Our customers are vegetable growers with one to five hectares who still set plug seedlings by hand on raised ridges.
They need a ride-on vegetable transplanting machine for a crew of two: one sits and feeds seedlings, one walks behind and steers.

1. Plant two rows 400 mm apart on one ridge, with or without plastic film. Ridges stand 120 to 250 mm high; furrow centres are 1,230, 1,280 or 1,350 mm apart.
2. Plant spacing of 300, 400 or 500 mm, within 5%. Hole depth adjustable from 75 to 100 mm without tools.
3. At least 3,000 seedlings an hour at 400 mm spacing, fed by one person. At least 1 km/h planting and 2 km/h between fields, and a reverse.
4. Carry a 90 kg rider and seven filled trays of 4 kg. Trays are 590 × 300 mm with 128 cells.
5. Put 180 N m into each driven wheel in soft furrows. The walker must raise the planting gear and turn at the row's end without leaving the handles.
6. At most 2.6 m long, 2.0 m wide and 1.9 m high, for our customers' trucks and sheds. At most 320 kg dry.
7. Work an eight-hour day away from mains power, with at least two hours between refills or changes.
8. Survive mud, rain and fertiliser. Hitting a stone must not break the planting gear. Either person must be able to stop the machine at once.
9. 300 machines a year, at a factory cost of no more than 4,500 euros each.

The maker is an ordinary farm-machinery firm. It cuts, forms, welds, machines and paints metal, and buys castings, forgings, pressings, plastics, rubber, heat treatment and catalogue units from regional suppliers.

The designer's answer:

**What the field asks of the machine**

Rider, trays and machine come to about 390 kg. I allow for up to 3.5 kN of that on the rear wheels. At 180 N m on a 285 mm wheel radius, each driven wheel pushes with 630 N. At 3,000 seedlings an hour the rider places one every 1.2 s, so a store of open cups is needed between hand and soil.

**Choosing the layout**

| Question | Chosen | Alternative, and why it loses |
|---|---|---|
| Energy | 1.5 kW petrol engine, 2.5 l tank | Eight hours at 1.5 kW is 12 kWh. Even in packs changed every two hours, at some 200 euros a kWh that is over half the cost aim |
| Feeding | Loop of 26 cups | Dropping straight into two moving beaks leaves no time in hand |
| Planting motion | Crank with parallel arms | A rotary case needs non-circular gears, dear at 300 a year |
| Steering | A clutch for each drive wheel | An open differential loses drive when one wheel slips |
| Lifting | Hydraulic ram | Raising 3.5 kN by 250 mm takes 875 J, or 17.5 m of hand travel at 50 N |

The rider sits over the gearbox and faces backwards, toward the cups. The planting units hang behind the drive wheels, and the walker's handle rises between the rows.

**One engine, three speeds**

Belt, gears and final chain reduce 1,700 rpm by 161 to 1: (170/80) × (53/17) × (55/17) × (54/18) × (40/16). That gives 1.14 km/h. Road gear gives 2.5 km/h and reverse 1.3 km/h.

Road gear is the harder case for torque: 8.4 N m × 73 × 0.8 = 490 N m, against 360 N m for both wheels. At 180 N m the final chain pulls 2.2 kN (180/0.081). The wheel's 8 mm cross pin sees 143 MPa in double shear on its 25 mm shaft.

Each side clutch has three hardened pins at 24 mm radius. Their tapered noses let them come out under load.

**Raising the body over the ridge**

The final chains run in cases that swing about their input and carry the drive wheels. At the lowest position the wheels' moment is 3.5 kN × 0.536 m. On an effective arm of 129 mm that asks 14.5 kN. A 50 mm ram at 10 MPa gives 19.6 kN. It pushes a guided beam, whose two rods swing the cases. One rod is a short cylinder that levels the body.

The axle tube takes this moment as torsion, with the wheel's overhang as bending. At the widest track, 38 × 38 × 5 mm tube sees about 160 MPa static. A 3 mm wall would see about 236 MPa, and yield in S355 on a bump that doubles the load.

A skid on the ridge works the valve by cable, so the body follows the ridge. The depth lever shifts that cable's sheath by 4.2 mm. At 7 mm of depth per millimetre, that is up to 29 mm each way.

**A beak that stands still in moving soil**

A 55 mm crank drives the upper arm 105 mm from its pivot. The beak hangs at 255 mm and travels 268 mm between the crank's top and bottom positions. An 8 mm eccentric rocks the link on a 70 mm lever, which sways the tip 59 mm each way (8/70 × 516). At the bottom this roughly cancels the travel at 400 mm spacing.

The cranks stand half a turn apart, which staggers the plants. Change gears of 32/40, 27/45 and 23/49 teeth set the spacing. The bevel drive and the 20/100 gears bring two cups for each crank turn, one to each row.

A 15 N m slip clutch guards against stones. A pawl lets the planter disengage only where both beaks are out of the soil, at planting depths up to 100 mm.

**What each family is made of**

| Family | Material | Process, and what it asks |
|---|---|---|
| Frame | S235, S355 | Laser-cut plate and sawn tube, welded; tubes pass through cut openings that locate them |
| Gear cases | Aluminium A356 | Cast and milled; 6 mm walls, 2° draft |
| Gears in the cases, cams | 16MnCr5 | Cut, then case-hardened |
| Drive shafts | C45 | Turned and milled, many from hexagon bar |
| Chain cases | DC01 | Pressed; one shell shape serves four times a machine, which pays for the tool |
| Planting links | S355, 6061-T6 | Cut; steel hubs welded in, then bored |
| Beaks | Stainless 304 | Formed and welded |
| Cups and their links | PP, acetal | Injection moulded, 7,800 of each a year |
| Hood, shelves, tray stand | ASA | Thermoformed; 4° to 6° draft |
| Drive tyres | Natural rubber | Moulded on the rim |

The cost aim decides the hood: an injection tool of, say, 60,000 euros over 1,500 machines would add 40 euros each.

**Bought units**

The main ones are the engine, pump, valve, cylinders, parking brake, bevel box, torque limiters, chains, bearings, front wheels and press wheels. Bearings outside the gear and chain cases are sealed.

**Cables and hoses**

Cables run up the handle stem to the levers. The belt clutch is pulled tight by its cable, so a broken cable stops the drive. Two stop switches, at the console and at the rider's hand, each short the magneto. Two suction hoses and a filter feed the pump from the gearbox.

**Building and servicing it**

1. Weld and paint the frame; fit front axle and lift.
2. Raise the finished gearbox in from below; add engine and belt.
3. Fit the planter case from behind, pass the cross shaft through, and build up both planting units.
4. Add deck, stem, press wheels, cups and handle.
5. Slide in the chain cases; add wheels, floor, hood, seat and racks.

The seat comes off with two bolts from above. Chain shoes are turned from outside the case. The gearbox has drain and level plugs.

**Check against the brief**

| Need | Verdict |
|---|---|
| Rows, furrows | Met: 400 mm; tracks of 1,230, 1,280 and 1,350 mm |
| Ridges 120–250 mm | Met by geometry: 100 mm up to more than 250 mm, with pinned front legs and the lift |
| Planting through film | To be tested at 400 mm. Missed at 300 and 500 mm, where the beak drags, see below |
| Spacing | 298, 398 and 509 mm without wheel slip; slip to be tested |
| Depth | Met by geometry: about 65 to 120 mm below the skid |
| 3,000 an hour | Drive allows 5,700 at 400 mm; the rider's pace is to be tested |
| Speeds | The drive reaches 1.14 and 2.5 km/h, with reverse. At 1 km/h and 400 mm spacing one rider must feed 5,000 seedlings an hour, to be tested |
| Payload | Trays met: six shelves and a stand. Rider not shown: seat tubes at 83 MPa static with the rider centred, and 169 MPa with all his weight on the edge by the backrest. A bump that doubles the latter gives 338 MPa, too much for S235 and within a tenth of yield in S355. The tubes must be heavier; their size has to be worked out |
| 180 N m a wheel | Met by calculation in working gear, where the belt passes 2.8 N m (360/161/0.8). In road gear it must pass 6.2 N m; its grip there is to be tested |
| Raise and turn from the handles | Raising is open even for a short lift: one hand must leave its grip to hold the lift lever on the console while the body rises. Unless the buyer agrees to that, which has still to be asked, the control must move to the grip. Turning is to be tested: the clutch levers are at the grips, but the front wheels don't swivel. Missed at full lift, see below |
| Size | Met: 2,272 × 1,788 × 1,610 mm |
| Dry mass | Budget 240 kg; my tally is nearer 274 kg, to be weighed; both are under 320 kg |
| Two hours' running | About 3 h at full load (2.5 l / 0.83 l/h), to be tested |
| Mud, rain, fertiliser | Seals, paint and zinc; to be tested |
| Stones | Missed at every spacing: near the bottom the crank is close to dead centre, where the slip clutch hardly limits the force on a beak. Each con rod must become a sprung strut that gives on a stone; its release force has to be worked out and tested |
| Stopping | Met in gear: a switch for each person. Missed in neutral, where the rider's switch can't hold the machine on a slope, see below |
| Cost | Not costed; shared pressings, the crank linkage, formed covers and catalogue units serve it. A priced parts list, with labour, has to be set against the 4,500 euros before release |

Weak spots I accept or must still settle:

- The slip clutch is set for the widest spacing, where 15 N m passes 32 N m to the crank (15 × 49/23). At 20 N m it would pass 43 N m, and the crank train is rated for 33 N m. Even 32 N m is only 3% below that, less than a friction clutch scatters, so the crank train must be strengthened to bear the clutch's highest slip torque, which has to be worked out. At 300 mm only 19 N m is left (15 × 40/32); whether that drives the beaks into firm soil without slipping is to be tested.
- At 300 and 500 mm spacing the beak's sway no longer matches the travel, and it drags in the soil. The link's 70 mm lever must be made adjustable, longer for 300 mm and shorter for 500; both lengths have to be worked out and tried on film.
- Only the rear rises. Full lift tips the seat back about 20° and carries the grips up to about 1.6 m, where the rider can fall and the walker loses his hold. A stop on the lift, reset with the front legs, must end the rise where the planting gear clears the ridge; that height has to be worked out.
- The pump sits behind the belt clutch. Lifting at a standstill means neutral gear with the belt engaged. The brake, worked by the same lever as the belt, is then off and the machine can roll on a slope. A second lever must set it too, while the first still brakes whenever it frees the belt. Its place, within reach of rider and walker, and how both levers work the one brake have to be worked out.
- Only belt slip or a stalling engine limits the torque to a wedged wheel. In working gear that can reach 1,080 N m (8.4 × 161 × 0.8) and shear the wheel's cross pin, its only hold on the shaft, so the shaft needs an end bolt and washer. How deep the bolt's thread can go without meeting the cross pin's hole has to be worked out.

The model that follows doesn't have the lift stop, the second brake lever, the wheels' end bolts, the heavier seat tubes, the stronger crank train, the sprung con rods or the adjustable sway for 300 and 500 mm yet. It can't be released before they are in.

design.py (build123d, millimetres) builds the pieces and their assembly, and ends with product, the parts list, where each made piece names the folder of its shop programs. Part 1 of 8:

FILE: design.py
"""Ride-on two-row vegetable transplanter. x points to the rear, y to the machine's right, z up; the origin lies under the drive axle."""

import math
from functools import cache

from build123d import *


# A place given as a pair is (x, z). A size named _Y is a distance from the middle plane.
LEFT, RIGHT = -1, 1
SIDES = {LEFT: "left", RIGHT: "right"}
X, Y, Z = Vector(1, 0, 0), Vector(0, 1, 0), Vector(0, 0, 1)
ORIGIN = (0, 0)


def sin(degrees):
    return math.sin(math.radians(degrees))


def cos(degrees):
    return math.cos(math.radians(degrees))


def polar(p, r, angle):
    return p[0] + r * cos(angle), p[1] + r * sin(angle)


def slope(p, q):
    return math.degrees(math.atan2(q[1] - p[1], q[0] - p[0]))


def meet(p, a, q, b, turn):
    """The place that lies a from p and b from q; turn 1 is to the left of the line from p to q."""
    d = math.dist(p, q)
    return polar(p, a, slope(p, q) + turn * math.degrees(math.acos((a * a + d * d - b * b) / (2 * a * d))))


def less(p, q):
    return p[0] - q[0], p[1] - q[1]


def meshed(p, teeth, angle, q, mate):
    """The angle of a tooth of the gear at q that meshes with the gear at p."""
    return slope(p, q) + 180 + 180 / mate - (angle - slope(p, q)) * teeth / mate


# Cut edges are broken before coating: small pieces are tumbled, and the large sheets that a hand meets are chamfered; the rest, such as upright ends of flanges, tube ends and rims of castings, is dressed by hand.

# Fits
PRESS, SEAT, RUN, SLIP, PUSH_ON = 0.04, 0.01, 0.08, 0.2, 0.08
JOURNAL = 0.04  # comes off a shaft that turns in a pressed-in bronze bush
CLEAR = {5: 5.5, 6: 6.6, 8: 9, 10: 11, 12: 13.5}
PITCH = {5: 0.8, 6: 1, 8: 1.25, 10: 1.5, 12: 1.75}
HEXAGON_HEAD = {5: (8, 3.5, 4.7), 6: (10, 4, 5.2), 8: (13, 5.3, 6.8), 10: (16, 6.4, 8.4), 12: (18, 7.5, 10.8)}
WASHERS = {5: (5.3, 10, 1), 6: (6.4, 12, 1.6), 8: (8.4, 16, 1.6), 10: (10.5, 20, 2), 12: (13, 24, 2.5), 20: (21, 37, 3)}
CLIPS = {6: (12, 0.7), 8: (16, 1), 9: (18.5, 1.1), 12: (23, 1.3)}
BEARINGS = {"6001": (12, 28, 8), "6004": (20, 42, 12), "6005": (25, 47, 12), "6202": (15, 35, 11), "6204": (20, 47, 14), "6205": (25, 52, 15), "6809": (45, 58, 7), "hex": (19, 47, 14)}
SEALS = {15: (26, 7), 20: (35, 7), 25: (40, 7)}
TAPPING, PILOT, THIN_NUT, O_RING = 4.8, 3.8, 4, (7.5, 1.5)
WIDE_WASHER, CLIP_PLAY = (8.4, 24, 2), 0.1
CABLE_D, CABLE_END, CABLE_LUG, LUG_T = 5, 30, 17, 6  # sheath, its threaded end, and the lugs that take it
GUIDE_D, GUIDE_LUG_T, PLUNGER_STROKE, PLUNGER_SET, PLUNGER_BACK, SHEATH_SPRING = 12, 8, 15, 5, 60, (24, 2.8, 56)  # a sheath on a sprung plunger gives way from 190 N

# Wheels and chain cases
WHEEL_R, WHEEL_Y, TYRE_WIDTH, TREAD_R, RIM_R, RIM_TUBE, LUGS, SPOKE_ANGLE = 285, 640, 60, 266, 227, (28, 2), 24, 75
SPOKE_TUBE, HUB_D, HUB_LENGTH, HUB_PIN = (22, 2), 40, 76, 26
CASE_LENGTH, CASE_DROP, CASE_Y, CASE_ENDS, SHELL_DEPTH, SHELL_WALL, SHELL_RIM = 542, 16.5, 560, (54, 94), 24, 2, 14
WHEEL = (0, WHEEL_R)
AXLE = polar(WHEEL, CASE_LENGTH, 180 - CASE_DROP)
CHAIN_PITCH, SPROCKET_WIDTH, SMALL_SPROCKET, LARGE_SPROCKET, PTO_SPROCKET, SPROCKET_HEX = 12.7, 6, 16, 40, 20, 27  # chain 420
CHAIN_WIDTH = 6.35  # between the inner plates of chain 420, 1/2 x 1/4 inch
SHOE_POST, SHOE_ARM, SHOE_ANGLE, SHOE_D, SHOE_T, SHOE_HEX = (250, 52), 55, -7, 24, 20, 19  # along the case, and downward; the shoe takes up 17 more of the chain
SHOE, DOUBLER_T = polar(SHOE_POST, SHOE_ARM, SHOE_ANGLE), 6
BOSS_D, BOSS_FROM, BOSS_TO, HUB_BOSS_TO, DRIVE_HEX = 66, 14, 34, 40, 17  # bearing bosses of the chain cases
AXLE_TUBE, SLEEVE_TUBE, HOUSING_TUBE = (38, 38, 5), (60, 3), (76, 7)  # cold-drawn precision tubes to EN 10305
TRACK_STEPS, AXLE_TUBE_Y, SLEEVE_WEB_Y, HUB_CROSS_PIN = (-25, 0, 35), 265, 302, 8.5  # each axle slides in its sleeve, for a track of 1,230 to 1,350
SWING_ARM, SWING_ARM_ANGLE, SWING_ARM_Y, SWING_ARM_T, HOUSING_Y, BUSH_FLANGE, COLLAR_WIDTH = 135, 102, 184, 12, (206, 374), 4, 25
BUSH_D, BUSH_BORE, BUSH_LENGTH, BUSH_RELIEF = 66, 60.6, 30, 26
SLEEVE_Y = (SWING_ARM_Y - 5, 480)  # the axle tube's holes stay inside its end plate at every track
FRONT_R, FRONT_X, FRONT_WIDTH, DISC_R, FRONT_HUB = 185, -835, 80, 120, 56
FRONT_AXLE, FRONT_AXLE_Y, FRONT_ARM_Y, LEG_D, LEG_TOP, LEG_SOCKET = (FRONT_X, 395), 430, (300, 540), 25, 650, 40
LEG_Y, LEG_BORE, LEG_PIN, LEG_HOLE, FRONT_PIN_Y = FRONT_ARM_Y[1] + LEG_SOCKET / 2, LEG_D + 0.4, 30, 6.1, 395

# Frame
FLOOR_Z, FLOOR_T, FLOOR_Y, FLOOR_X, STEP_Z, STEP_X, STEP_Y = 653, 2, 400, (-500, 55), 528, (-895, -628), (226, 400)
SIDE_Y, OUTER_Y, PLATE_T, UNIT_Y, UNIT_T = 216, 328, 4, 255, 6
RAIL, BOX, BEARER, RAM_BOX, DECK_BEAM, OUTRIGGER = (20, 40, 3), (40, 40, 2), (30, 20, 2), (60, 40, 3), (30, 30, 2), (30, 30, 3)  # width, height and wall
RAM_BEAM, REAR_BOX, LOWER_BOX, SEAT_X = (-295, FLOOR_Z - 20), (120, FLOOR_Z - 20), (110, 400), -195
FRONT_ROCK, FRONT_BOSS, PIVOT_D, BOLSTER_T, STRAP = 5, (26, 64), 16, 8, (30, 6, 200)  # the front axle rocks on a centre pin
FRONT_TIE, BOLSTER_X = polar(FRONT_AXLE, (FRONT_BOSS[1] + BOX[0]) / 2 + 0.3, 0), FRONT_X - FRONT_BOSS[1] / 2 - 0.3 - BOLSTER_T
BEARER_LENGTH, BEARER_HOLE, RAM_BEAM_Y, FLOOR_BEARERS, SILL_X = 155, 130, 395, (-70, 60), -548
BEARERS = [((-530, FLOOR_Z - 10), SIDE_Y + PLATE_T), ((-465, FLOOR_Z - 10), SIDE_Y + PLATE_T), ((10, FLOOR_Z - 10), SIDE_Y + PLATE_T + RAIL[0]), ((-760, STEP_Z - 10), SIDE_Y + PLATE_T)]  # under floor and steps
ENGINE, ENGINE_BASE, ENGINE_BED, ENGINE_FEET = (-730, 560), 106, (-808, -645), [(u, v) for u in (-15, 50) for v in (-75, 55)]  # under the hood

# Belt and gearbox: the belt runs on the right, so that an engine of the usual hand drives forward
BELT_Y, PULLEYS, IDLER_PIVOT, IDLER_ARM, IDLER_ANGLE, IDLER_THROW, IDLER_D, IDLER_Y, IDLER_T = 124, (80, 170), (-735, 508), 150, 34, 30, 75, 140, 8
IDLER_TAIL, IDLER_TAIL_ANGLE, IDLER_SPRING_LENGTH, IDLER_HOOK, HORN, HORN_ANGLE, GUARD_BOLTS = 33, 255, 84, 13, 32, 60, [(-790, 490), (-665, 500)]
IDLER, IDLER_EYE, HORN_PIN = polar(IDLER_PIVOT, IDLER_ARM, IDLER_ANGLE), polar(IDLER_PIVOT, IDLER_TAIL, IDLER_TAIL_ANGLE), polar(IDLER_PIVOT, HORN, HORN_ANGLE)
IDLER_ANCHOR, BELT_WIRE = polar(IDLER_EYE, IDLER_SPRING_LENGTH + 2 * IDLER_HOOK, 0), HORN_ANGLE + IDLER_THROW / 2 - 90
BELT_GUIDE, BELT_WIRE_Y = polar(HORN_PIN, 99, BELT_WIRE), IDLER_Y + IDLER_T + CABLE_LUG
BELT_KEEPERS = [polar(ENGINE, PULLEYS[0] / 2 + 11, a) for a in (95, 190)]
FINE, COARSE, BACKLASH = 2, 2.5, 0.2
WORK, ROAD, REVERSE, SECOND, FINAL = (17, 53), (29, 41), (19, 45), (17, 55), (18, 54)
THIRD_SHAFT = polar(AXLE, COARSE * sum(FINAL) / 2, 0)
SECOND_SHAFT = polar(THIRD_SHAFT, FINE * sum(SECOND) / 2, 45)
INPUT_SHAFT = polar(SECOND_SHAFT, FINE * sum(WORK) / 2, 110)
REVERSE_PIN = meet(SECOND_SHAFT, FINE * sum(REVERSE) / 2, INPUT_SHAFT, FINE * (WORK[0] + REVERSE[0]) / 2, 1)
FORK, FORK_T, ROD_D, SHIFT, BULL_HALF, SPINDLE = 50, 6, 10, 26, 9, (14, 60)
DOG_D, DOG_STEM, DOG_FLANGE, DOG_GROOVE, DOG_COLLAR, DOG_PINS, DOG_PIN, PLANTING_PIN, DOG_TRAVEL = 64, 24, (BULL_HALF + 0.2, 18), (24.2, 31.2), 33.5, 24, (8, 19.5), (8, 20), 8
DOG_HOLE, DOG_TAPER, TAPER_DEPTH = 8.5, 1 / 5, 6
CLIP_GROOVE, ROD_TAIL, NOTCH, DETENT_Y, DETENT_BALL = 1.1, 14, 3, 82, 4.5
SHIFT_ROD, CLUTCH_ROD, PLANTING_ROD = polar(INPUT_SHAFT, FORK, 195), polar(AXLE, FORK, 200), polar(THIRD_SHAFT, FORK, 100)
CLUTCH_STOP, ROD_GUIDE_Y = polar(AXLE, FORK + 6, slope(AXLE, CLUTCH_ROD)), 140
OIL_PORT, OIL_FILLER, ROD_SEAL_Y, DETENT_BOSS = (-478, 388), (-490, 520), 84, 28
LEAD_IN, LEAD_IN_ANGLE = 2, 20  # for the clutch rods' O-rings, to ISO 3601-2
LEAD_IN_D = ROD_D + 2 * LEAD_IN * math.tan(math.radians(LEAD_IN_ANGLE))
OIL_DRAIN, OIL_LEVEL, OIL_FILTER, FILTER_BOLTS, SPIGOT = (-520, 378), (-560, 480), (-335, 522), (-15, 15), 22
OIL_PRESSURE = 10  # MPa, at which the relief valve opens
SUCTION_HOSE, SUCTION_ANGLE = 18, -40  # oil suction hose of 12 bore, and the way its banjo points
ROOM, WALL, DRAFT, FLANGE, EAR, EAR_OUT, STACK, ROD_BOSS, PAD_SCREWS = 60, 6, 2, 9, 18, 15, 58, 96, [polar(ORIGIN, r, 45) for r in (-32, 32)]
PTO_Y, COUPLING_Y, COUPLING_PIN, COUPLING_BORE, COUPLING_LENGTH, AXLE_BEARING_Y = 95, 124, 14, 29, 114, 93
PLANTING_DOG_Y, HUB_PIN_Z, CLUTCH_BORE = PTO_Y + SPROCKET_WIDTH / 2 - BULL_HALF, 36, 15
GEAR_LOBES = [(AXLE, 82), (THIRD_SHAFT, 69), (SECOND_SHAFT, 67), (INPUT_SHAFT, 52)]
GEAR_EARS = [polar(GEAR_LOBES[k][0], GEAR_LOBES[k][1] + EAR_OUT, a) for k, a in ((0, 185), (2, 20), (0, 250), (1, 290), (3, 60), (3, 122), (0, 125), (0, 218), (2, 335))]

# Lift
RAM_Z, RAM_BASE, RAM_LENGTH, RAM_RANGE, LEVEL_RANGE, LIFT_X, EYE_Y, EYE_T = 590, RAM_BEAM[0] + 40, 155, (-18, 74), (-27, 27), -40, 171, 12
ARM_PIN, BEAM_PIN = polar(AXLE, SWING_ARM, SWING_ARM_ANGLE), (LIFT_X, RAM_Z)
LIFT_ROD, VALVE_Y, VALVE_BOLTS = math.dist(ARM_PIN, BEAM_PIN), 170, (-48, 48)
BEAM_T, RAM_PIN_X, CLEVIS_GAP, CLEVIS_HALF = 25, LIFT_X - 10, 27, 23.5
SLIDE_Y, SLIDE_D, SLIDE_SLEEVE, SLIDE_LUG_T, SLIDE_BUSH = 130, 25, (40, -60, 56), 8, (28, 20)  # the sleeve's diameter, and its ends from the beam's middle
SLIDE_Z, SLIDE_X = RAM_Z - (BEAM_T + SLIDE_SLEEVE[0]) / 2, (RAM_BEAM[0] + RAM_BOX[0] / 2 + SLIDE_LUG_T, REAR_BOX[0] - BOX[0] / 2 - SLIDE_LUG_T)

# Planting drive
CRANK_SHAFT, CROSS_HEX, SPACINGS, SPACING_SHIFT = (320, 650), 19, [(32, 40), (27, 45), (23, 49)], 18  # plants 300, 400 and 510 apart
SPACING_SHAFT = polar(CRANK_SHAFT, COARSE * sum(SPACINGS[1]) / 2, 252.5)
SLIPPER, SLIPPER_D, SLIPPER_Y, SLIPPER_T, SLIPPER_SLOT = (120, 560), 40, 84, 21, (-35, 5)  # takes up the slack of the take-off chain
SPACING_ROD = polar(SPACING_SHAFT, FORK, 170)
PLANT_LOBES = [(CRANK_SHAFT, 76), (SPACING_ROD, 26), (SPACING_SHAFT, 55)]
PLANT_EARS = [polar(PLANT_LOBES[k][0], PLANT_LOBES[k][1] + EAR_OUT, a) for k, a in ((1, 165), (0, 140), (0, 60), (0, 340), (2, 290), (0, 100), (2, 235))]
ROW_Y, CRANK, ECCENTRIC, CON_ROD, ARM, ARM_LEVER, ARM_GAP = 200, 55, 8, 150, 255, 105, 70  # rows fixed at 400
SWING_PIVOT, SWING_LEVER, SWING_LENGTH, ECCENTRIC_ROD = (205, 720), 70, 220, 115  # the eccentric sways the beak against the travel
LINK_T, LEVER_Y, CAM_Y, STRAP_Y, SWING_Y, ARM_Y, CON_ROD_Y, SPRING_Y = 12, 263, 281, 295, 309, 323, 337, 378
ARM_HUB, SWING_HUB, HUB_WALL = ("6202", 50), ("6004", 72), 6  # bearings and length: each pivot that carries the beak has a spaced pair
ARM_HUB_Y, SWING_HUB_Y = SWING_Y + LINK_T - ARM_HUB[1], UNIT_Y + UNIT_T + 8
CAM_BASE, CAM_LIFT, CAM_LEVER, CAM_TAIL, JAW_ARM, FLANGE_BOLTS = 30, 10, 65, 117, 58, (-37, 37)
CAM_ROLLER = polar(CRANK_SHAFT, CAM_BASE + BEARINGS["6001"][1] / 2, 90)
LEVER_PIVOT = polar(CAM_ROLLER, CAM_LEVER, 180)
THROAT, HOLDER_TOP, HOLDER_HALF, JAW_PIVOT, JAW_DROP, JAW_LENGTH, JAW_R, JAW_OPENING = 55, 18, 39, 42, 26, 200, (35, 6), 9
SPRING_PIN, HOLDER_BARS, JAW_HOOK = (44, -35), [(46, 0), (78, -34)], (20, -42)
CRANK_ANGLE = {LEFT: 90, RIGHT: 270}

# Fixed stop: the planting dog can only be drawn when a pawl finds a notch on the cross shaft, with both beaks out of the soil
STOP_R, STOP_FLOOR, STOP_WALL, STOP_NOTCH, STOP_Y, STOP_T = 42, 31.5, 35.5, (87, 123), 231, 10
PAWL_PIVOT, PAWL_Y, PAWL_T, PAWL_AT, PAWL_THROW = (128, 590), 233, 8, 280, 3.7
PAWL_EYE, PAWL_WIRE_Y, PAWL_HUB_Y = polar(PAWL_PIVOT, 125, 262.5), UNIT_Y - CABLE_LUG, UNIT_Y - SIDE_Y + IDLER_Y
DRAG_DISC, DRAG_SPRING, DRAG_COLLAR = (32, 56, 3), (32, 4, 30), (38, 13)  # a drag of 3.5 N m keeps the beaks from running ahead of the dog, and holds them when it ratchets
DRAG_Y = STOP_Y - DRAG_SPRING[2] - DRAG_COLLAR[1]


class Linkage:
    """The pivots of one planting unit as it stands."""

    def __init__(self, side):
        self.crank = polar(CRANK_SHAFT, CRANK, CRANK_ANGLE[side])
        self.eccentric = polar(CRANK_SHAFT, ECCENTRIC, CRANK_ANGLE[side])
        self.rocker = meet(SWING_PIVOT, SWING_LEVER, self.eccentric, ECCENTRIC_ROD, -1)
        self.swing = slope(SWING_PIVOT, self.rocker)
        self.upper, self.lower = (polar(SWING_PIVOT, SWING_LENGTH + gap, self.swing) for gap in (0, ARM_GAP))
        self.lifter = meet(self.upper, ARM_LEVER, self.crank, CON_ROD, -1)
        self.lift = slope(self.upper, self.lifter)
        self.holder, self.holder_low = (polar(p, ARM, self.lift) for p in (self.upper, self.lower))
        self.lean = self.swing + 90

    def on_swing_link(self, u, v):
        return polar(polar(SWING_PIVOT, u, self.swing), v, self.lean)

    def on_holder(self, u, v):
        return polar(polar(self.holder, u, self.lean), v, self.lean + 90)


UNITS = {side: Linkage(side) for side in SIDES}

# Cup loop
CUPS, CUP_PITCH, POCKETS, DECK_Z, DECK_T, DECK_R, RAIL_Z, RAIL_D = 26, 86, 10, 862, 3, 198, 955, 8
LOOP_X, STAR_Y, STAR_R = CRANK_SHAFT[0], CUP_PITCH * (CUPS - POCKETS) / 4, CUP_PITCH / 2 / sin(180 / POCKETS)
STAR_GEARS, STAR_HUB, STAR_T, STAR_SCREWS = (20, 100), (22, 62), 8, [polar(ORIGIN, 24, a) for a in (0, 120, 240)]  # drive of the loop
UPRIGHT_Y = STAR_Y - FINE * sum(STAR_GEARS) / 2
STAR_SLOT, COVER_Z, COVER_R, COVER_T = (-10, 2), 82, 99, 2  # the left star wheel is set outward to tighten the loop
DECK_BEAMS, DECK_BEAM_Y, DECK_SCREWS = (230, 385), 400, (-150, 150)
CUP_D, CUP_FOOT, CUP_FLANGE, CUP_NECK, CUP_TOP, CUP_RIM, CUP_LINK_T, FLAP_HINGE, FLAP_OPEN = 60, 10, 70.5, 96, 158, 80, 3, (21, 5.5), 85
CUP_BRIM, RUN_X, RUN_GAP = 84, STAR_R * (1 + cos(180 / POCKETS)) / 2, 69  # on the straights the cups hang by their flanges between two strips
STRIP_WIDTH, STRIP_T, STRIP_HOLE, STRIPS = 26, 8, 20, {"inner": (-1, 255, (-220, 0, 220)), "outer": (1, 360, (-320, 0, 320))}  # side, half the length, and posts
OUTER_POSTS = [(s * (RUN_X + RUN_GAP / 2 + STRIP_HOLE), y) for s in SIDES for y in STRIPS["outer"][2]]
KNEE_X, SEAT_SWITCH, BRACE_HALF, BRACE_RISE, BRACE_BOLTS = -DECK_R - 30, (-390, 55), 330, 12, [(y, 45) for y in (-15, 15)]
WINDOWS = [(-228, -121, 31), (144, 228, 46)]  # from, to, and reach to the rear
STAND_Z, STAND_R, STAND_Y, STAND_POSTS, STAND_HEIGHT, PAN_WALL = 1072, 105, 335, (-150, 0, 150), 52, 3
STAND_X, TRAY_X, TRAY_RODS, TRAY_ROD_Z, TRAY_ROD_D = LOOP_X + 12, 402, (-198, 198), 24, 8

# Press wheels and ridge sensor
TRAIL_PIVOT, TRAIL_RANGE, TRAIL_Y, TRAIL_TUBE, HOOP_X, HOOP_Z, HOOP_D = (165, 345), (-4, 6), 95, (18, 2), 790, 400, 12
PRESS_WHEEL, PRESS_R, PRESS_WIDTH, PRESS_APART, PRESS_TILT, PRESS_STUB = (670, 245), 85, 38, 88, 25, 62
GAUGE_PIN, GAUGE_TOP, GUIDE_Z, GUIDE_T = (600, 425), 1310, DECK_Z - DECK_T - DECK_BEAM[1], 4

# Handle
STEM_TUBE, STEM_KNEE, STEM_ANGLE, STEM_LENGTH, HEAD_Y, BAR_TUBE = (34, 2.5), (290, LOWER_BOX[1]), 45, 630, 60, (22.2, 2)
HEAD, BAR, LEVER_SHAFT, LOBE_Y, LEVER_T = polar(STEM_KNEE, STEM_LENGTH, STEM_ANGLE), (765, 885), (835, 850), 100, 5
BAR_POINTS, GRIP, GRIP_BORE = [(BAR[0], 115, BAR[1]), (905, 268, 966), (1248, 280, 942)], 135, 21.5
CONSOLE_R, LOBE_R, CONSOLE_Y, CONSOLE_ARC, LEVER_ANGLE, LEVER_THROW, LIFT_THROW, SHIFT_ANGLE, SHIFT_THROW = 88, 114, 140, (-25, 118), 84, 70, 40, 98, 12
CONSOLE_BOLTS, HEAD_D, HEAD_LOCK_D, LOCK_SADDLE, HEAD_STEP = [polar(ORIGIN, 52, 32), polar(ORIGIN, 74, 46)], 36, 25, 5, 10
LOCK_OFFSET = (STEM_TUBE[0] + HEAD_LOCK_D) / 2 - LOCK_SADDLE
HEAD_LOCK = polar(polar(STEM_KNEE, (GUIDE_Z - GUIDE_T - HEAD_LOCK_D / 2 - STEM_KNEE[1]) / sin(STEM_ANGLE), STEM_ANGLE), LOCK_OFFSET / sin(STEM_ANGLE), 180)
GATE_REACH, GATE_ANGLE, GATE_HOLES = 81, 20, {"clutch": (-126, -9), "brake": (-126, 8), "shift": (-6, -122), "lift": (106, -25), "planting": (126, 8)}  # the plate that takes the sheaths
DEPTH_ARM, DEPTH_THROW, DEPTH_LENGTH, DEPTH_SCALE = 24, 10, 120, 80  # sets the planting depth, 29 each way
DEPTH_PIVOT = (582, GUIDE_Z + CABLE_LUG + DEPTH_ARM)
ROCKER, ROCKER_ARM, ROCKER_Y, ROCKER_T = polar(LOWER_BOX, BOX[0] / 2 + CABLE_LUG, 180), 37, 2, 8

# Hood, seat and racks
HOOD_Z, HOOD_DECK, HOOD_CROWN, HOOD_WALL, HOOD_POSTS, TANK, FILLER, FILLER_HOLE = 664, 772, 836, 2.5, [(-572, -55), (-572, 55)], (-545, -385), -508, 44
HOOD_HUMP, HUMP_POST, HOOD_VENT, BULKHEAD_T = 868, (-350, 0), (-800, -620, -70, 70, 35), 1.5
SEAT_Z, SEAT_Y, SEAT_TUBE, BACK_X, BACK_TOP, BACK_BOLTS = 930, 110, (25, 2), -545, 1245, (1135, 1215)
SEAT_PAD, SEAT_BOLTS, FOOT_BOLTS = -345, [(u, v) for u in (-70, 70) for v in (-65, 65)], (-140, 140)
RACK_SOCKET, SOCKET_Y, RACK_X, RACK_Y, RACK_TUBE, POST, SHELF_ARM = (-400, 490), 480, (-310, -545), 868, (35, 2), (22, 22, 1.5), (20, 20, 1.5)
RACK_TOP, RACK_JOINT, RACK_BOLTS, RACK_RAILS, SHELVES, POST_HOLES = 1590, 1145, (1060, 1110), (1168, 1560), (1210, 1390, 1570), (1275, 1440)
SHELF, SHELF_X, SHELF_ARM_LENGTH, SHELF_SCREWS = (680, 322, 40), -380, 290, 103


# ---------------------------------------------------------------- sketches that many pieces share

def region(edges):
    face = Face(Wire(edges))
    return Sketch([face if face.normal_at().Z > 0 else -face])


def rounded_path(points, radius, closed=False):
    """Lines through the points, with an arc at each corner. A point of an outline may carry its own radius."""
    corners = [Vector(*p[:2]) if closed else Vector(*p) for p in points]
    spans, count = [], len(corners)
    for k, c in enumerate(corners):
        r = points[k][2] if closed and len(points[k]) > 2 else radius
        if not r or not closed and k in (0, count - 1):
            spans.append((c, None, c))
            continue
        a, b = (corners[k - 1] - c).normalized(), (corners[(k + 1) % count] - c).normalized()
        half = a.get_angle(b) / 2
        reach = r * cos(half) / sin(half)
        spans.append((c + a * reach, c + (a + b).normalized() * (r / sin(half) - r), c + b * reach))
    edges = []
    for k, (start, middle, end) in enumerate(spans):
        if middle is not None:
            edges.append(Edge.make_three_point_arc(start, middle, end))
        if (closed or k < count - 1) and (spans[(k + 1) % count][0] - end).length > 1e-6:
            edges.append(Edge.make_line(end, spans[(k + 1) % count][0]))
    return edges


def outline(points, radius=0):
    return region(rounded_path(points, radius, closed=True))


def oblong(x0, x1, y0, y1, radius=0):
    return outline([(x0, y0), (x1, y0), (x1, y1), (x0, y1)], radius)


def discs(d, *centres):
    return Sketch([Face(Wire.make_circle(d / 2, Plane((*c, 0)))) for c in centres or [ORIGIN]])


def tangents(circles):
    """For each of the circles (centre, radius), taken anticlockwise, the angle at which a taut line leaves it."""
    return [slope(p, q) - math.degrees(math.acos((a - b) / math.dist(p, q))) for (p, a), (q, b) in zip(circles, circles[1:] + circles[:1])]


def hull(circles, grow=0):
    """A negative radius is a roller that presses on the outside."""
    angles, edges = tangents(circles), []
    for k, (p, r) in enumerate(circles):
        q, s = circles[(k + 1) % len(circles)]
        start, sweep_angle = angles[k - 1], (angles[k] - angles[k - 1]) % 360 - 360 * (r < 0)
        edges.append(Edge.make_three_point_arc(*(polar(p, r + grow, start + sweep_angle * f) for f in (0, 0.5, 1))))
        edges.append(Edge.make_line(polar(p, r + grow, angles[k]), polar(q, s + grow, angles[k])))
    return region(edges)


def stadium(p, q, r, r2=None):
    return hull([(p, r), (q, r2 or r)])


def symmetric(half, radius=0):
    """An outline from its upper half."""
    return outline(half + [(u, -v, *r) for u, v, *r in half[::-1]], radius)


def hexagon_corners(flats, turn=0):
    return [polar(ORIGIN, flats / math.sqrt(3), turn + 60 * k) for k in range(6)]


def hexagon(flats, turn=0):
    return outline(hexagon_corners(flats, turn))


def ring(d, wall):
    return discs(d) - discs(d - 2 * wall)


def box_section(w, h, wall):
    return oblong(-w / 2, w / 2, -h / 2, h / 2, 1.5 * wall) - oblong(wall - w / 2, w / 2 - wall, wall - h / 2, h / 2 - wall, wall / 2)


def box_hole(section, at, play=0.15, radius=2):
    return Pos(*at) * oblong(-section[0] / 2 - play, section[0] / 2 + play, -section[1] / 2 - play, section[1] / 2 + play, radius)


def turned(points, radius=0):
    """Half of a section through the z axis, from (diameter, z)."""
    return Plane.XZ * outline([(p[0] / 2, *p[1:]) for p in points], radius)


def stepped(start, *steps, bore=0, edge=0.5):
    """Half of a section through a row of (diameter, z where it ends), with both ends chamfered."""
    points, z = [], start
    for d, end in steps:
        points += [(d, z), (d, end)]
        z = end
    way = math.copysign(edge, z - start)
    if edge:
        points = [(points[0][0] - 2 * edge, start), (points[0][0], start + way), *points[1:-1], (points[-1][0], z - way), (points[-1][0] - 2 * edge, z)]
    return turned([(bore, start), *points, (bore, z)])


def folded(points, t, radius):
    """The section of a bent sheet. The points follow one face; the metal lies to their left. radius is the inner one."""
    turns = [0, *((slope(b, c) - slope(a, b) + 180) % 360 - 180 for a, b, c in zip(points, points[1:], points[2:])), 0]
    ways = [slope(points[0], points[1]), *(slope(a, b) for a, b in zip(points, points[1:]))]
    near = [(*p, 0 if not turn else radius + t * (turn > 0)) for p, turn in zip(points, turns)]
    far = [(*polar(p, t / cos(turn / 2), way + 90 + turn / 2), 0 if not turn else radius + t * (turn < 0)) for p, turn, way in zip(points, turns, ways)]
    return outline(near + far[::-1])


def gear_teeth(module, teeth, backlash=BACKLASH):
    """Involute teeth of 20 degrees, the first on the x axis."""
    pitch, involute = module * teeth / 2, lambda a: math.degrees(math.tan(a) - a)
    base, root, tip = pitch * cos(20), pitch - 1.25 * module, pitch + module
    low = max(base, pitch - 0.95 * module)
    half = lambda r: 90 / teeth - math.degrees(backlash / 2 / pitch) + involute(math.radians(20)) - involute(math.acos(base / r))
    flank = [(r, half(r)) for r in (low, (2 * low + tip) / 3, tip)]
    foot = (root, min(flank[0][1] + math.degrees(0.17 * module / root), 170 / teeth))
    edges = []
    for k in range(teeth):
        at = lambda r, a: polar(ORIGIN, r, 360 * k / teeth + a)
        edges += [Edge.make_line(at(foot[0], -foot[1]), at(low, -flank[0][1])), Edge.make_three_point_arc(*(at(r, -a) for r, a in flank)),
                  Edge.make_three_point_arc(at(tip, -flank[2][1]), at(tip, 0), at(*flank[2])), Edge.make_three_point_arc(*(at(r, a) for r, a in flank[::-1])),
                  Edge.make_line(at(*flank[0]), at(*foot)), Edge.make_line(at(*foot), at(root, 360 / teeth - foot[1]))]
    return region(edges)


def sprocket_r(teeth):
    return CHAIN_PITCH / 2 / sin(180 / teeth)


def sprocket_teeth(teeth):
    r, edges = sprocket_r(teeth), []
    for k in range(teeth):
        a, b = 360 * k / teeth, 360 * (k + 1) / teeth
        seat, tip = polar(ORIGIN, r, a), lambda turn: polar(ORIGIN, r + 3.5, (a + b) / 2 + turn * math.degrees(0.8 / r))
        points = [polar(seat, 4, a + 118), tip(-1), tip(1), polar(polar(ORIGIN, r, b), 4, b - 118)]
        edges += [Edge.make_three_point_arc(polar(seat, 4, a - 118), polar(seat, 4, a + 180), points[0]), *(Edge.make_line(p, q) for p, q in zip(points, points[1:]))]
    return region(edges)


def around(sketch, count, turn=0):
    return Sketch([Rot(0, 0, turn + 360 * k / count) * face for k in range(count) for face in sketch.faces()])


def at_z(z):
    return Pos(0, 0, z)


def drill(d, *points, way=-Z, depth=None):
    """Holes in the piece that is being built: from each point along way, or right through."""
    starts = [Vector(*p) - way * (0 if depth else 1000) for p in points]
    if starts:
        add([Solid.make_cylinder(d / 2, depth or 2000, Plane(start, z_dir=way)) for start in starts], mode=Mode.SUBTRACT)


def tap(d, depth, *points, way=-Z):
    """Blind threads, with the core hole running on."""
    drill(d, *points, way=way, depth=depth)
    drill(round(d - PITCH[d] + 0.01, 1), *points, way=way, depth=depth + 3 * PITCH[d])


def plate(sketch, t):
    with BuildPart() as part:
        extrude(sketch, amount=t)
    return part.part


def cut_length(section, start, end, holes=()):
    """A length of stock along z; holes are (diameter, z, way)."""
    with BuildPart() as part:
        extrude(at_z(start) * section, amount=end - start)
        for d, z, way in holes:
            drill(d, (0, 0, z), way=way)
    return part.part


def bent(points, radius, d, wall=0, holes=()):
    """Rod or tube bent through the points; holes are (diameter, point, way)."""
    with BuildPart() as part:
        start = Plane(points[0], z_dir=Vector(*points[1]) - Vector(*points[0]))
        sweep(start * (ring(d, wall) if wall else discs(d)), Wire(rounded_path(points, radius)))
        for size, p, way in holes:
            drill(size, Vector(*p) - way * d, way=way, depth=2 * d)
    return part.part


def spun(*sections):
    with BuildPart() as part:
        for section in sections:
            revolve(section, Axis.Z)
    return part.part


# ---------------------------------------------------------------- standard parts

@cache
def make_bolt(d, length):
    with BuildPart() as part:
        extrude(hexagon(HEXAGON_HEAD[d][0]), amount=HEXAGON_HEAD[d][1])
        extrude(discs(d), amount=-length)
    return part.part


@cache
def make_nut(d):
    """With a nylon insert."""
    with BuildPart() as part:
        extrude(hexagon(HEXAGON_HEAD[d][0]), amount=HEXAGON_HEAD[d][2])
        extrude(discs(1.5 * d), amount=HEXAGON_HEAD[d][2] + 0.3 * d)
        drill(d, ORIGIN)
    return part.part


def make_thin_nut(d):
    return plate(hexagon(HEXAGON_HEAD[d][0]) - discs(d), THIN_NUT)


def make_o_ring():
    with BuildPart() as part:
        Torus(sum(O_RING) / 2, O_RING[1] / 2)
    return part.part


@cache
def make_tapping_screw(length):
    return spun(turned([(0, -length), (1, -length), (TAPPING, 3.8 - length), (TAPPING, 0), (9.1, 0), (9.1, 2.3), (6.1, 4), (0, 4)]))


@cache
def make_ring(bore, d, t):
    return plate(discs(d) - discs(bore), t)


@cache
def make_dowel(d, length):
    return spun(stepped(0, (d, length), edge=0.6))


@cache
def make_clip(groove):
    d, t = CLIPS[groove]
    return plate(discs(d) - discs(groove) - oblong(0, d, -0.4 * groove, 0.4 * groove), t)


def make_r_clip():
    """Its straight leg lies on the y axis, through a post of 10."""
    return bent([(x, y, 0) for x, y in ((0, 14), (0, -24), (12, -24), (12, -13), (6.35, -6), (6.35, 6), (10, 13))], 4, 2.8)


def ring_split(size):
    bore, d, _ = BEARINGS[size]
    return round(bore + 0.32 * (d - bore), 1)


@cache
def make_inner_ring(size):
    bore, _, width = BEARINGS[size]
    return plate(discs(ring_split(size)) - (hexagon(bore + 0.1) if size == "hex" else discs(bore)), width)


def make_outer_ring(size):
    return make_ring(ring_split(size) + 0.6, *BEARINGS[size][1:])


@cache
def make_seal(shaft):
    d, width = SEALS[shaft]
    return spun(turned([(d, 0), (d, width), (shaft + 1, width), (shaft + 0.02, 2), (shaft + 2, 0.5), (shaft + 3, width - 2), (d - 3, width - 2), (d - 3, 0)]))


def make_spring(outer, wire, length):
    # The room that the coils take, without the hooks
    return make_ring(outer - 2 * wire, outer, length)


def make_chain(p, q, teeth, slipper, slipper_d):
    # Two rows of side plates round both sprockets, with the rollers of the free runs, about z = 0
    circles = [(p, sprocket_r(teeth[0])), (q, sprocket_r(teeth[1])), (slipper, -slipper_d / 2 - 5.5)]
    band, rollers = hull(circles, 5.5) - hull(circles, -5.5), []
    for (a, b), angle in zip(zip(circles, circles[1:] + circles[:1]), tangents(circles)):
        start, end = polar(*a, angle), polar(*b, angle)
        rollers += [polar(start, k * CHAIN_PITCH, slope(start, end)) for k in range(3, int(math.dist(start, end) / CHAIN_PITCH) - 2)]
    with BuildPart() as part:
        extrude(discs(7.8, *rollers), amount=CHAIN_WIDTH / 2, both=True)
        for way in (1, -1):
            extrude(at_z(way * CHAIN_WIDTH / 2) * band, amount=way * 2.5)
    return part.part


# ---------------------------------------------------------------- frame: plates are drawn as seen from the left, about the axle

def about(origin, points):
    return [(*less(p, origin), *p[2:]) for p in points]


def frame_plate(points, t=PLATE_T):
    """A plate that the front tie, swing housing, outrigger and ram beam pass through."""
    return (outline(about(AXLE, points), 15) - discs(HOUSING_TUBE[0] + 0.4) - box_hole(BOX, less(FRONT_TIE, AXLE))
            - box_hole(OUTRIGGER, less(RACK_SOCKET, AXLE)) - box_hole((RAM_BOX[0], RAM_BOX[1] + 20), less((RAM_BEAM[0], RAM_BEAM[1] + 10), AXLE)))


def make_side_plate():
    """The front axle rocks in its slot, whose sides take the wheels' drag and whose top is the stop."""
    rock = (BOX[1] / 2 + (SIDE_Y + PLATE_T) * sin(FRONT_ROCK)) / cos(FRONT_ROCK)
    edge = [(-885, 338), (-790, 338, 40), (-700, 372, 60), (-500, 380), (-370, 450), (-248, 570), (-248, FLOOR_Z, 4), (-560, FLOOR_Z, 4), (-625, STEP_Z), (-800, STEP_Z), (-885, 450)]
    with BuildPart() as part:
        extrude(frame_plate(edge), amount=PLATE_T)
        for window in ([(-575, 505), (-472, 505), (-472, 600), (-535, 600)], [(-430, 535), (-350, 535), (-335, 600), (-430, 600)]):
            extrude(outline(about(AXLE, window), 14), amount=PLATE_T, mode=Mode.SUBTRACT)
        extrude(Pos(*less(FRONT_AXLE, AXLE)) * oblong(-BOX[0] / 2 - 1, BOX[0] / 2 + 1, -80, rock, 3), amount=PLATE_T, mode=Mode.SUBTRACT)
        drill(CLEAR[8], *about(AXLE, [IDLER_PIVOT, CLUTCH_STOP, SHIFT_ROD, PLANTING_ROD]))
        drill(CLEAR[6], *about(AXLE, GUARD_BOLTS + [polar(OIL_FILTER, u, 0) for u in FILTER_BOLTS]))
    return part.part


def make_outer_plate():
    """Its horn stands under the step's bearer"""
    x, z = BEARERS[3][0][0], STEP_Z - BEARER[1]
    edge = [(-812, 362, 8), (-755, 362, 40), (-690, 395, 60), (-490, 380, 50), (-350, 470, 60), (-250, 600), (-250, FLOOR_Z, 4), (-345, FLOOR_Z, 4), (-440, 530, 60), (-560, 492, 50),
            (x + 55, 462, 30), (x + 22, z, 4), (x - 22, z, 4), (-812, 430)]
    return plate(frame_plate(edge), PLATE_T)


def make_front_axle():
    return cut_length(box_section(*BOX), -FRONT_AXLE_Y, FRONT_AXLE_Y, [(10.2, s * FRONT_PIN_Y, Y) for s in SIDES] + [(FRONT_BOSS[0] - 1, 0, X)])


def make_axle_strap():
    return plate(oblong(-STRAP[0] / 2, STRAP[0] / 2, -STRAP[2], STRAP[2], 8), STRAP[1])


def make_axle_boss():
    """It is pushed through the axle up to its shoulder."""
    half = FRONT_BOSS[1] / 2
    return spun(stepped(-half, (FRONT_BOSS[0] - 1, BOX[0] / 2), (FRONT_BOSS[0], half), bore=PIVOT_D + 2))


def make_front_tie():
    return cut_length(box_section(*BOX), -OUTER_Y - PLATE_T - 8, OUTER_Y + PLATE_T + 8, [(TIE_SLEEVE_D, 0, X)])


TIE_SLEEVE_D = 24


def make_tie_sleeve():
    return spun(stepped(0, (TIE_SLEEVE_D, BOX[0]), bore=PIVOT_D))


def make_bolster():
    return plate(oblong(-SIDE_Y, SIDE_Y, -28, 28) - discs(PIVOT_D + 0.5), BOLSTER_T)


def headed_pin(grip):
    """Its head lies above z = 0, and its clip that far below."""
    d = PIVOT_D - RUN
    return spun(stepped(4, (24, 0), (d, -grip), (12, -grip - CLIPS[12][1] - CLIP_PLAY), (d, -grip - 6)))


AXLE_PIN_GRIP = FRONT_TIE[0] + BOX[0] / 2 - BOLSTER_X + 0.3


def make_axle_pin():
    return headed_pin(AXLE_PIN_GRIP)


def make_ram_beam():
    return cut_length(box_section(*RAM_BOX), -RAM_BEAM_Y, RAM_BEAM_Y)


RAIL_X = (RAM_BEAM[0] + RAM_BOX[0] / 2, REAR_BOX[0] - BOX[0] / 2)


def make_rail():
    return cut_length(box_section(*RAIL), 0, RAIL_X[1] - RAIL_X[0])


STRUT, STRUT_ENDS = (20, 30, 2), (polar(RACK_SOCKET, OUTRIGGER[0] / 2, 0), polar(LOWER_BOX, BOX[0] / 2, 180))
STRUT_ANGLE, STRUT_LENGTH = slope(*STRUT_ENDS), math.dist(*STRUT_ENDS)


def make_strut():
    """The lower chord of the frame: with the rail above it, it carries the planter and the push on the handle. Its ends stand upright."""
    lean = Vector(0, -sin(STRUT_ANGLE), cos(STRUT_ANGLE))
    with BuildPart() as part:
        extrude(at_z(-STRUT[1]) * box_section(*STRUT), amount=STRUT_LENGTH + 2 * STRUT[1])
        split(bisect_by=Plane((0, 0, 0), z_dir=lean), keep=Keep.TOP)
        split(bisect_by=Plane((0, 0, STRUT_LENGTH), z_dir=lean), keep=Keep.BOTTOM)
    return part.part


def make_bearer():
    return cut_length(box_section(*BEARER), 0, BEARER_LENGTH, [(PILOT, BEARER_HOLE, Y)])


def make_floor_bearer():
    return cut_length(box_section(*BEARER), -SIDE_Y - PLATE_T, SIDE_Y + PLATE_T)


def make_sill():
    return cut_length(box_section(*BEARER), 0, RAM_BEAM[0] - RAM_BOX[0] / 2 - SILL_X)


SEAT_BOX, SEAT_SLEEVE, STEM_SLEEVE, SMALL_SLEEVE = (40, 30, 2), 14, (16, 2.5), (12, 2.5)  # sleeves keep the bolts from crushing the tubes


def make_seat_bearer():
    return cut_length(box_section(*SEAT_BOX), -SIDE_Y - PLATE_T, SIDE_Y + PLATE_T, [(SEAT_SLEEVE, y, Y) for y in FOOT_BOLTS])


def make_rear_box():
    with BuildPart() as part:
        add(cut_length(box_section(*BOX), -UNIT_Y, UNIT_Y))
        drill(PILOT, *((u, 0, CHAIN_GUARD_SCREW_Y) for u in CHAIN_GUARD_SCREWS), way=-Y, depth=BOX[1])
    return part.part


CHAIN_GUARD_SCREWS, CHAIN_GUARD_SCREW_Y, CHAIN_GUARD_Y = (-4, 11), 122, (88, 134)
REAR_BOX_FOOT = REAR_BOX[1] - BOX[1] / 2


def make_slipper_lug():
    """Drawn about the slipper; the slot sets the chain's slack."""
    rise, low = REAR_BOX_FOOT - SLIPPER[1], SLIPPER_SLOT[0] - 13
    return plate(outline([(-17, low, 12), (17, low, 12), (17, rise), (-17, rise)]) - stadium(*((0, v) for v in SLIPPER_SLOT), CLEAR[8] / 2), LUG_T)


def make_chain_slipper():
    return spun(stepped(0, (SLIPPER_D, SLIPPER_T), bore=8.5))


def make_chain_guard():
    """z = 0 is the underside of the rear box; x counts from its middle."""
    with BuildPart() as part:
        extrude(Plane.YZ.offset(-18) * folded([(-CHAIN_GUARD_Y[0], 0), (-CHAIN_GUARD_Y[1], 0), (-CHAIN_GUARD_Y[1], -125)], 1.5, 2), amount=240)
        extrude(Plane.XZ * oblong(-30, -6, -140, -35, 5), amount=200, both=True, mode=Mode.SUBTRACT)  # clears the slide rod's bolt
        drill(5.3, *((u, -CHAIN_GUARD_SCREW_Y) for u in CHAIN_GUARD_SCREWS))
    return part.part


def make_cable_lug(hole=CLEAR[8], t=LUG_T):
    """Drawn about its hole; the foot lies toward -y."""
    return plate(outline([(-12, -CABLE_LUG), (12, -CABLE_LUG), (12, 12, 8), (-12, 12, 8)]) - discs(hole), t)


def make_guide_lug():
    return make_cable_lug(GUIDE_D, GUIDE_LUG_T)


def make_sheath_plunger():
    """It slides in a guide lug, whose first face is z = 0, and the sheath's end screws into its head. Its clip sits in the outer groove at the belt, and in the inner one at the stop pawl."""
    d = GUIDE_D - SLIP
    grooves = [step for z in (GUIDE_LUG_T, GUIDE_LUG_T + PLUNGER_SET) for step in ((d, z), (9, z + CLIPS[9][1] + CLIP_PLAY))]
    with BuildPart() as part:
        revolve(stepped(-PLUNGER_BACK, (26, -SHEATH_SPRING[2]), (17, -PLUNGER_STROKE), *grooves, (d, GUIDE_LUG_T + PLUNGER_SET + 4)), Axis.Z)
        drill(CLEAR[5], ORIGIN)
        tap(8, CABLE_END / 2 + 3, (0, 0, -PLUNGER_BACK), way=Z)
    return part.part


def make_sheath_spring():
    return make_spring(*SHEATH_SPRING)


def make_cable_end():
    return make_ring(CABLE_D + 0.4, 8, CABLE_END)


def make_anchor_lug():
    """Drawn about the hook of the idler spring. It sits on the rear edge of the engine bed, and carries the guide of the belt clutch's plunger."""
    edge, foot, top = ENGINE_BED[1] - IDLER_ANCHOR[0], ENGINE[1] - ENGINE_BASE - IDLER_ANCHOR[1], BELT_GUIDE[1] - IDLER_ANCHOR[1] + 18
    return plate(outline([(edge - 40, foot), (edge, foot), (edge, foot - 30), (17, foot - 14, 8), (17, top, 4), (-7, top, 4), (-7, foot + 12, 3), (edge - 40, foot + 8, 3)]) - discs(5), IDLER_T)


def make_belt_guard():
    """y = 0 lies against the right side plate."""
    with BuildPart() as part:
        extrude(Plane.YZ.offset(-812) * folded([(0, 478), (0, 658), (-70, 658)], 1.5, 2), amount=210)
        extrude(Plane.XZ * stadium(IDLER_PIVOT, (IDLER_PIVOT[0], 400), 14), amount=5, both=True, mode=Mode.SUBTRACT)
        drill(CLEAR[6], *((x, 0, z) for x, z in GUARD_BOLTS), way=Y)
    return part.part


def make_belt_keeper():
    """Keeps the slack belt in the engine's pulley, and pushes its slack toward the gearbox."""
    return cut_length(discs(8), 0, SIDE_Y - 1.5 - BELT_Y + 10)


STEM_BOLTS = (-42, 42)


def make_lower_box():
    return cut_length(box_section(*BOX), -UNIT_Y, UNIT_Y, [(STEM_SLEEVE[0], y, X) for y in STEM_BOLTS] + [(SMALL_SLEEVE[0], -VALVE_Y + y, Y) for y in VALVE_BOLTS])


def make_seat_sleeve():
    """Tapped, so that the seat comes off with two bolts from above."""
    with BuildPart() as part:
        extrude(discs(SEAT_SLEEVE), amount=SEAT_BOX[1])
        tap(8, 22, (0, 0, SEAT_BOX[1]))
    return part.part


def make_stem_sleeve():
    return cut_length(ring(*STEM_SLEEVE), 0, BOX[0])


def make_valve_sleeve():
    return cut_length(ring(*SMALL_SLEEVE), 0, BOX[1])


def make_stay_sleeve():
    return cut_length(ring(*SMALL_SLEEVE), 0, DECK_BEAM[1])

def make_spring_lug():
    """Drawn about the pin that a balance spring hangs on."""
    rise = GUIDE_Z - SPRING_ANCHOR[1]
    return plate(outline([(-13, -13, 12), (13, -13, 12), (13, rise), (-13, rise)]) - discs(10), 8)


def make_deck_beam():
    holes = [(PILOT, y, Y) for y in DECK_SCREWS] + [(SMALL_SLEEVE[0], s * 18, Y) for s in SIDES]
    return cut_length(box_section(*DECK_BEAM), -DECK_BEAM_Y, DECK_BEAM_Y, holes)


APRON_Y, APRON_Z = (40, 250), (765, 845)


def make_apron():
    """Hangs from the rear deck beam, and keeps falling soil off the planter's drive."""
    half = (APRON_Y[1] - APRON_Y[0]) / 2
    return plate(oblong(-half, half, 0, APRON_Z[1] - APRON_Z[0], 6), 1.5)


def make_unit_plate():
    """Carries one end of the crank shaft, the swing link and the cup deck. Drawn about the crank shaft."""
    edge = [(82, 372), (150, 325), (190, 330), (165, 430), (165, 560, 30), (260, 605, 30), (390, 612), (390, 690), (300, 745, 20), (405, 812, 6), (405, GUIDE_Z, 2),
            (205, GUIDE_Z, 2), (175, 720, 40), (90, 662), (86, 510), (58, 485), (58, 450), (84, 425)]
    with BuildPart() as part:
        extrude(outline(about(CRANK_SHAFT, edge), 12), amount=UNIT_T)
        drill(30, ORIGIN)
        drill(CLEAR[8], less(PAWL_PIVOT, CRANK_SHAFT), *((u, 0) for u in FLANGE_BOLTS))
        drill(CLEAR[12], less(SWING_PIVOT, CRANK_SHAFT))
        drill(12, less(LEVER_PIVOT, CRANK_SHAFT))
        drill(12.4, less(TRAIL_PIVOT, CRANK_SHAFT))
    return part.part


def make_engine_bed():
    half = (ENGINE_BED[1] - ENGINE_BED[0]) / 2
    with BuildPart() as part:
        extrude(Plane.XZ * folded([(half, -36), (half, 0), (-half, 0), (-half, -36)], PLATE_T, 5), amount=SIDE_Y, both=True)
        drill(CLEAR[8], *((ENGINE[0] + u - sum(ENGINE_BED) / 2, v) for u, v in ENGINE_FEET))
    return part.part


def lug(length, width=24):
    """A tab for one ear of a gear case; it runs along x from the bolt to the frame."""
    return plate(outline([(-12, -12, 11), (length, -width / 2), (length, width / 2), (-12, 12, 11)]) - discs(CLEAR[8]), UNIT_T)


def make_front_lug():
    return lug(GEAR_EARS[0][0] - ENGINE_BED[1], 22)


def make_rear_lug():
    return lug(RAM_BEAM[1] - RAM_BOX[1] / 2 - GEAR_EARS[1][1], 30)


def make_planter_lug():
    reach, rise = PLANT_EARS[0][0] - REAR_BOX[0] - BOX[0] / 2, REAR_BOX[1] - PLANT_EARS[0][1]
    return plate(outline([(-10, -12, 10), (12, -12, 10), (12, 14, 10), (-reach, rise + 16), (-reach, rise - 16)]) - discs(CLEAR[8]), UNIT_T)


RAM_BOLTS = (-42, 42)


def make_ram_plate():
    top = FLOOR_Z - 6 - RAM_Z
    return plate(outline([(-58, -24), (58, -24), (58, top), (-58, top)], 5) - discs(10, *((y, 0) for y in RAM_BOLTS)), 10)


def make_swing_housing():
    """Bored before it is welded in: both seats lie 12 or more from the plates' seams, and the bore is relieved under them."""
    length = HOUSING_Y[1] - HOUSING_Y[0]
    with BuildPart() as part:
        extrude(ring(*HOUSING_TUBE), amount=length)
        drill(BUSH_D + 1, ORIGIN, way=Z, depth=BUSH_RELIEF)
        drill(BUSH_D, ORIGIN, way=Z, depth=BUSH_RELIEF + BUSH_LENGTH + 1)
        drill(BUSH_D, (0, 0, length), depth=BUSH_LENGTH + 1)
    return part.part


SOCKET_LENGTH = (-45, 75)


def make_outrigger():
    return cut_length(box_section(*OUTRIGGER), 0, SOCKET_Y - BOX[0] / 2 - SIDE_Y + 8)


def make_rack_socket():
    return cut_length(box_section(*BOX), *SOCKET_LENGTH, [(10.2, 45, X)])


# ---------------------------------------------------------------- gear cases and gears

def seat(at, size, shaft=None, start=STACK + 1):
    """A boss for a bearing: shut, or with a lip seal round a shaft. (place, diameter, top, bores as (diameter, z))."""
    _, d, width = BEARINGS[size]
    floor = start + width
    if size == "hex":
        return at, d + 14, floor + 12, [(d, floor), (40.1, floor + 12)]
    if shaft:
        return at, d + 14, floor + 12, [(d, floor), (SEALS[shaft][0], floor + 8), (max(shaft + 3, SPIGOT), floor + 12)]
    return at, d + 14, floor + 8, [(d, floor), (d - 9, floor + 2)]


PAD_TOP = seat(ORIGIN, "6202", 15)[2]


def pad(at):
    return [((at[0] + u, at[1] + v), 17, PAD_TOP, []) for u, v in PAD_SCREWS]


def rod_guide(at, d=22):
    return at, d, ROD_BOSS, [(ROD_D, ROD_BOSS)]


def port(at):
    return at, 24, PLUG_TOP, [(12, PLUG_TOP)]


# The gearbox holds oil up to its level plug, where the three wheels of the second shaft dip in it and carry it up, and breathes past the shift rod; the planter case and the chain cases are packed with grease. All are closed with liquid gasket.
PLUG_TOP, IDLER_PIN_DEPTH, PLUG_SEAL = 74, 76, 1.5
GEAR_BOSSES = {
    RIGHT: [seat(AXLE, "6204", 20, AXLE_BEARING_Y), seat(THIRD_SHAFT, "6204"), seat(SECOND_SHAFT, "6202", 15), seat(INPUT_SHAFT, "6202", 15), rod_guide(CLUTCH_ROD), *pad(SECOND_SHAFT),
           (REVERSE_PIN, 24, PAD_TOP, [(10, IDLER_PIN_DEPTH)]), port(OIL_PORT), port(OIL_DRAIN), port(OIL_LEVEL)],
    LEFT: [seat(AXLE, "6204", 20, AXLE_BEARING_Y), seat(THIRD_SHAFT, "6204", 20), seat(SECOND_SHAFT, "6202"), seat(INPUT_SHAFT, "6202", 15), rod_guide(CLUTCH_ROD), *pad(INPUT_SHAFT),
            rod_guide(SHIFT_ROD, DETENT_BOSS), port(OIL_PORT), port(OIL_FILLER)]}
PLANT_BOSSES = {RIGHT: [seat(CRANK_SHAFT, "hex"), seat(SPACING_SHAFT, "6202"), rod_guide(SPACING_ROD, DETENT_BOSS)], LEFT: [seat(CRANK_SHAFT, "hex"), seat(SPACING_SHAFT, "6202", 15)]}
GEAR_CASE, PLANT_CASE = (GEAR_LOBES, GEAR_EARS, GEAR_BOSSES), (PLANT_LOBES, PLANT_EARS, PLANT_BOSSES)


def in_half(case, side, p):
    """A place of the machine in the coordinates of a case half, whose z points outward from its joint face."""
    u, v = less(p, case[0][0][0])
    return u, -side * v


def half_lobes(case, side):
    return [(in_half(case, side, p), r) for p, r in case[0]][::-side]


def case_room(case, side):
    with BuildPart() as part:
        extrude(hull(half_lobes(case, side), -WALL), amount=ROOM, taper=DRAFT)
        fillet(part.edges().group_by(Axis.Z)[-1], 4)
    return part.part


def case_body(case, side, stock=0):
    """One half, solid, with stock on the tops of its bolt ears and bosses."""
    lobes = half_lobes(case, side)
    with BuildPart() as part:
        extrude(hull(lobes), amount=ROOM + WALL, taper=DRAFT)
        fillet(part.edges().group_by(Axis.Z)[-1], 8)
        extrude(hull(lobes, EAR_OUT - 3), amount=FLANGE, taper=DRAFT)
        for p in case[1]:
            extrude(discs(22, in_half(case, side, p)), amount=EAR + stock * (p not in case[1][-2:]), taper=DRAFT)
        for p, d, top, _ in case[2][side]:
            extrude(at_z(ROOM - 2) * discs(d + 2, in_half(case, side, p)), amount=top + stock - ROOM + 2, taper=DRAFT)
    return part.part
